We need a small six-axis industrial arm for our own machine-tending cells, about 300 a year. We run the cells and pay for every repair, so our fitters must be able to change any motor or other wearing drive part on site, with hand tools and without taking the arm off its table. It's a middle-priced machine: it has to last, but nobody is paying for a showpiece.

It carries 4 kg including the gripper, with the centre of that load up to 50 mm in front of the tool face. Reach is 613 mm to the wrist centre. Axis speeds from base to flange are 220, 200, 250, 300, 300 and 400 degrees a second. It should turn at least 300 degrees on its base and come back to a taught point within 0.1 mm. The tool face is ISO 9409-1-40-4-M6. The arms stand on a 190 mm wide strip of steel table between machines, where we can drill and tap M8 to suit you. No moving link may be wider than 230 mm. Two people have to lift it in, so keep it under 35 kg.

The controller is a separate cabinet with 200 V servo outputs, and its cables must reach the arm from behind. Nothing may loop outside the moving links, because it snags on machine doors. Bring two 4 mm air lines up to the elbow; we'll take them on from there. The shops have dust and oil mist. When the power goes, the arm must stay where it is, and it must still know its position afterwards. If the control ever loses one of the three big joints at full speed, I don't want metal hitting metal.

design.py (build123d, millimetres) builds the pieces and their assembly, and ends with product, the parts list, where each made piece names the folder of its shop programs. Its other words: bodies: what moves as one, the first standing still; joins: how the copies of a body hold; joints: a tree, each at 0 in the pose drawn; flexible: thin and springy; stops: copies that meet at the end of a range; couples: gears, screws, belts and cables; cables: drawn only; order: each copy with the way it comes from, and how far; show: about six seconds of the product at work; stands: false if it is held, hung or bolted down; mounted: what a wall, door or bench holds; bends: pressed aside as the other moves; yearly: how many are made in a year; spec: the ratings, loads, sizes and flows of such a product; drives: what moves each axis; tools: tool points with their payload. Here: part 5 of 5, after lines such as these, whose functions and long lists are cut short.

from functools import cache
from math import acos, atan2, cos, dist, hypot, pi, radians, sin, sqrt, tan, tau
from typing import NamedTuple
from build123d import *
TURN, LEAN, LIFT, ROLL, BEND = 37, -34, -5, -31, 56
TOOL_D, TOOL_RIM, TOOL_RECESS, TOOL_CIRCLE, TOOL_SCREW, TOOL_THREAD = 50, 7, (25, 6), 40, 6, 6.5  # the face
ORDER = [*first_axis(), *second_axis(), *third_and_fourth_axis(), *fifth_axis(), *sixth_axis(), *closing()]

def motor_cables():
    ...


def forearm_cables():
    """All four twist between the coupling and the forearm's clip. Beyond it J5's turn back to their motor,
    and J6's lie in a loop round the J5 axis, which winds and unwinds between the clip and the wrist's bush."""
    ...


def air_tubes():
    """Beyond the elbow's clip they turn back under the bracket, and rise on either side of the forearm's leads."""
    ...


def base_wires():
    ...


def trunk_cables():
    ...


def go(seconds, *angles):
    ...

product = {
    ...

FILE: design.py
    # Supply, all from the controller cabinet (220 V single phase, 1.5 kVA, 10 A breaker), which also holds the stop circuit:
    #   motor rail: six servo drives that trip on overload, 200 V three-phase; J1, J2 2.8 A (8.4 peak), J3 1.6 A (4.9 peak), J4 to J6 1.1 A (3.3 peak)
    #   brake rail: 24 V, fused 3 A, one relay output a brake; 0.3 A each
    #   encoder rail: 5 V, 1 A, from the drives; 0.1 A each, with an RS-485 pair to the drive's feedback input
    #   back-up rail: 3.6 V, 0.3 mA, from the cell on the battery board, bridged to the six encoders in the lower connector
    # Upper trunk cable: motors, brakes and earth. Lower trunk cable: encoders. Neither hood mates with the other's housing.
    # Inside, each motor has one orange lead (U, V, W and earth 0.5 mm2, brake pair 0.14 mm2) from the upper connector,
    # and one green lead (three pairs 0.14 mm2) from the lower. Each is a bundle of loose fine-stranded cores in a greased braid, which twists
    # between two holds: grommet and shoulder clip (J1), shoulder clip and arm clip (J2), arm clip and elbow clip (J3), coupling and clip (J4), clip and bush (J5).
    # The leads of J2, J3 and J4 and the air tubes pass both holds of every joint that they cross, and reach their plugs in a slack loop that no joint moves.
    # A packing sleeve round the bundle fills each clip, and is left undrawn
    # J5's and J6's leads unplug at the coupling behind the elbow cap, so the forearm is wired alone, and the J4 belt is changed without drawing a contact.
    # The earth wire goes to its own stud on the connector plate, and a strap goes on to the base. Each link is earthed through the motor that is screwed to it.
    # The emergency stop opens both contactors ahead of the drives and drops the brake rail. Two blue tubes carry tool air to the elbow,
    # where screws close the ports until a tool is fitted.
    # The leads are threaded toward base and coupling before their contacts go in; ties are left undrawn
    "cables": [*trunk_cables(), *motor_cables(), *forearm_cables(), *air_tubes(), *base_wires()],
    # Each belt is hung slack on one pulley, and is tensioned in the plate's slots once the other is in its loop
    "order": ORDER,
    "show": [go(1.1, 70, 35, 0, 0, 55, 90), go(0.6, 70, 52, -2, 0, 36, 90), go(0.6, 70, 10, 20, 0, 80, 90), go(1.4, -20, 5, 40, 100, -70, -90),
             go(1.1, -105, 48, 5, 0, 47, -270), go(1.4, TURN, LEAN, LIFT, ROLL, BEND, 0)],
    "stands": False,
    "mounted": ["Base-1", *[f"Cap screw M8x25-{k}" for k in (1, 2, 3, 4)]],
    "spec": {"grams": 26800, "volts": 200, "mates": [["Tool flange-1", f"PCD {TOOL_CIRCLE}"]]}}
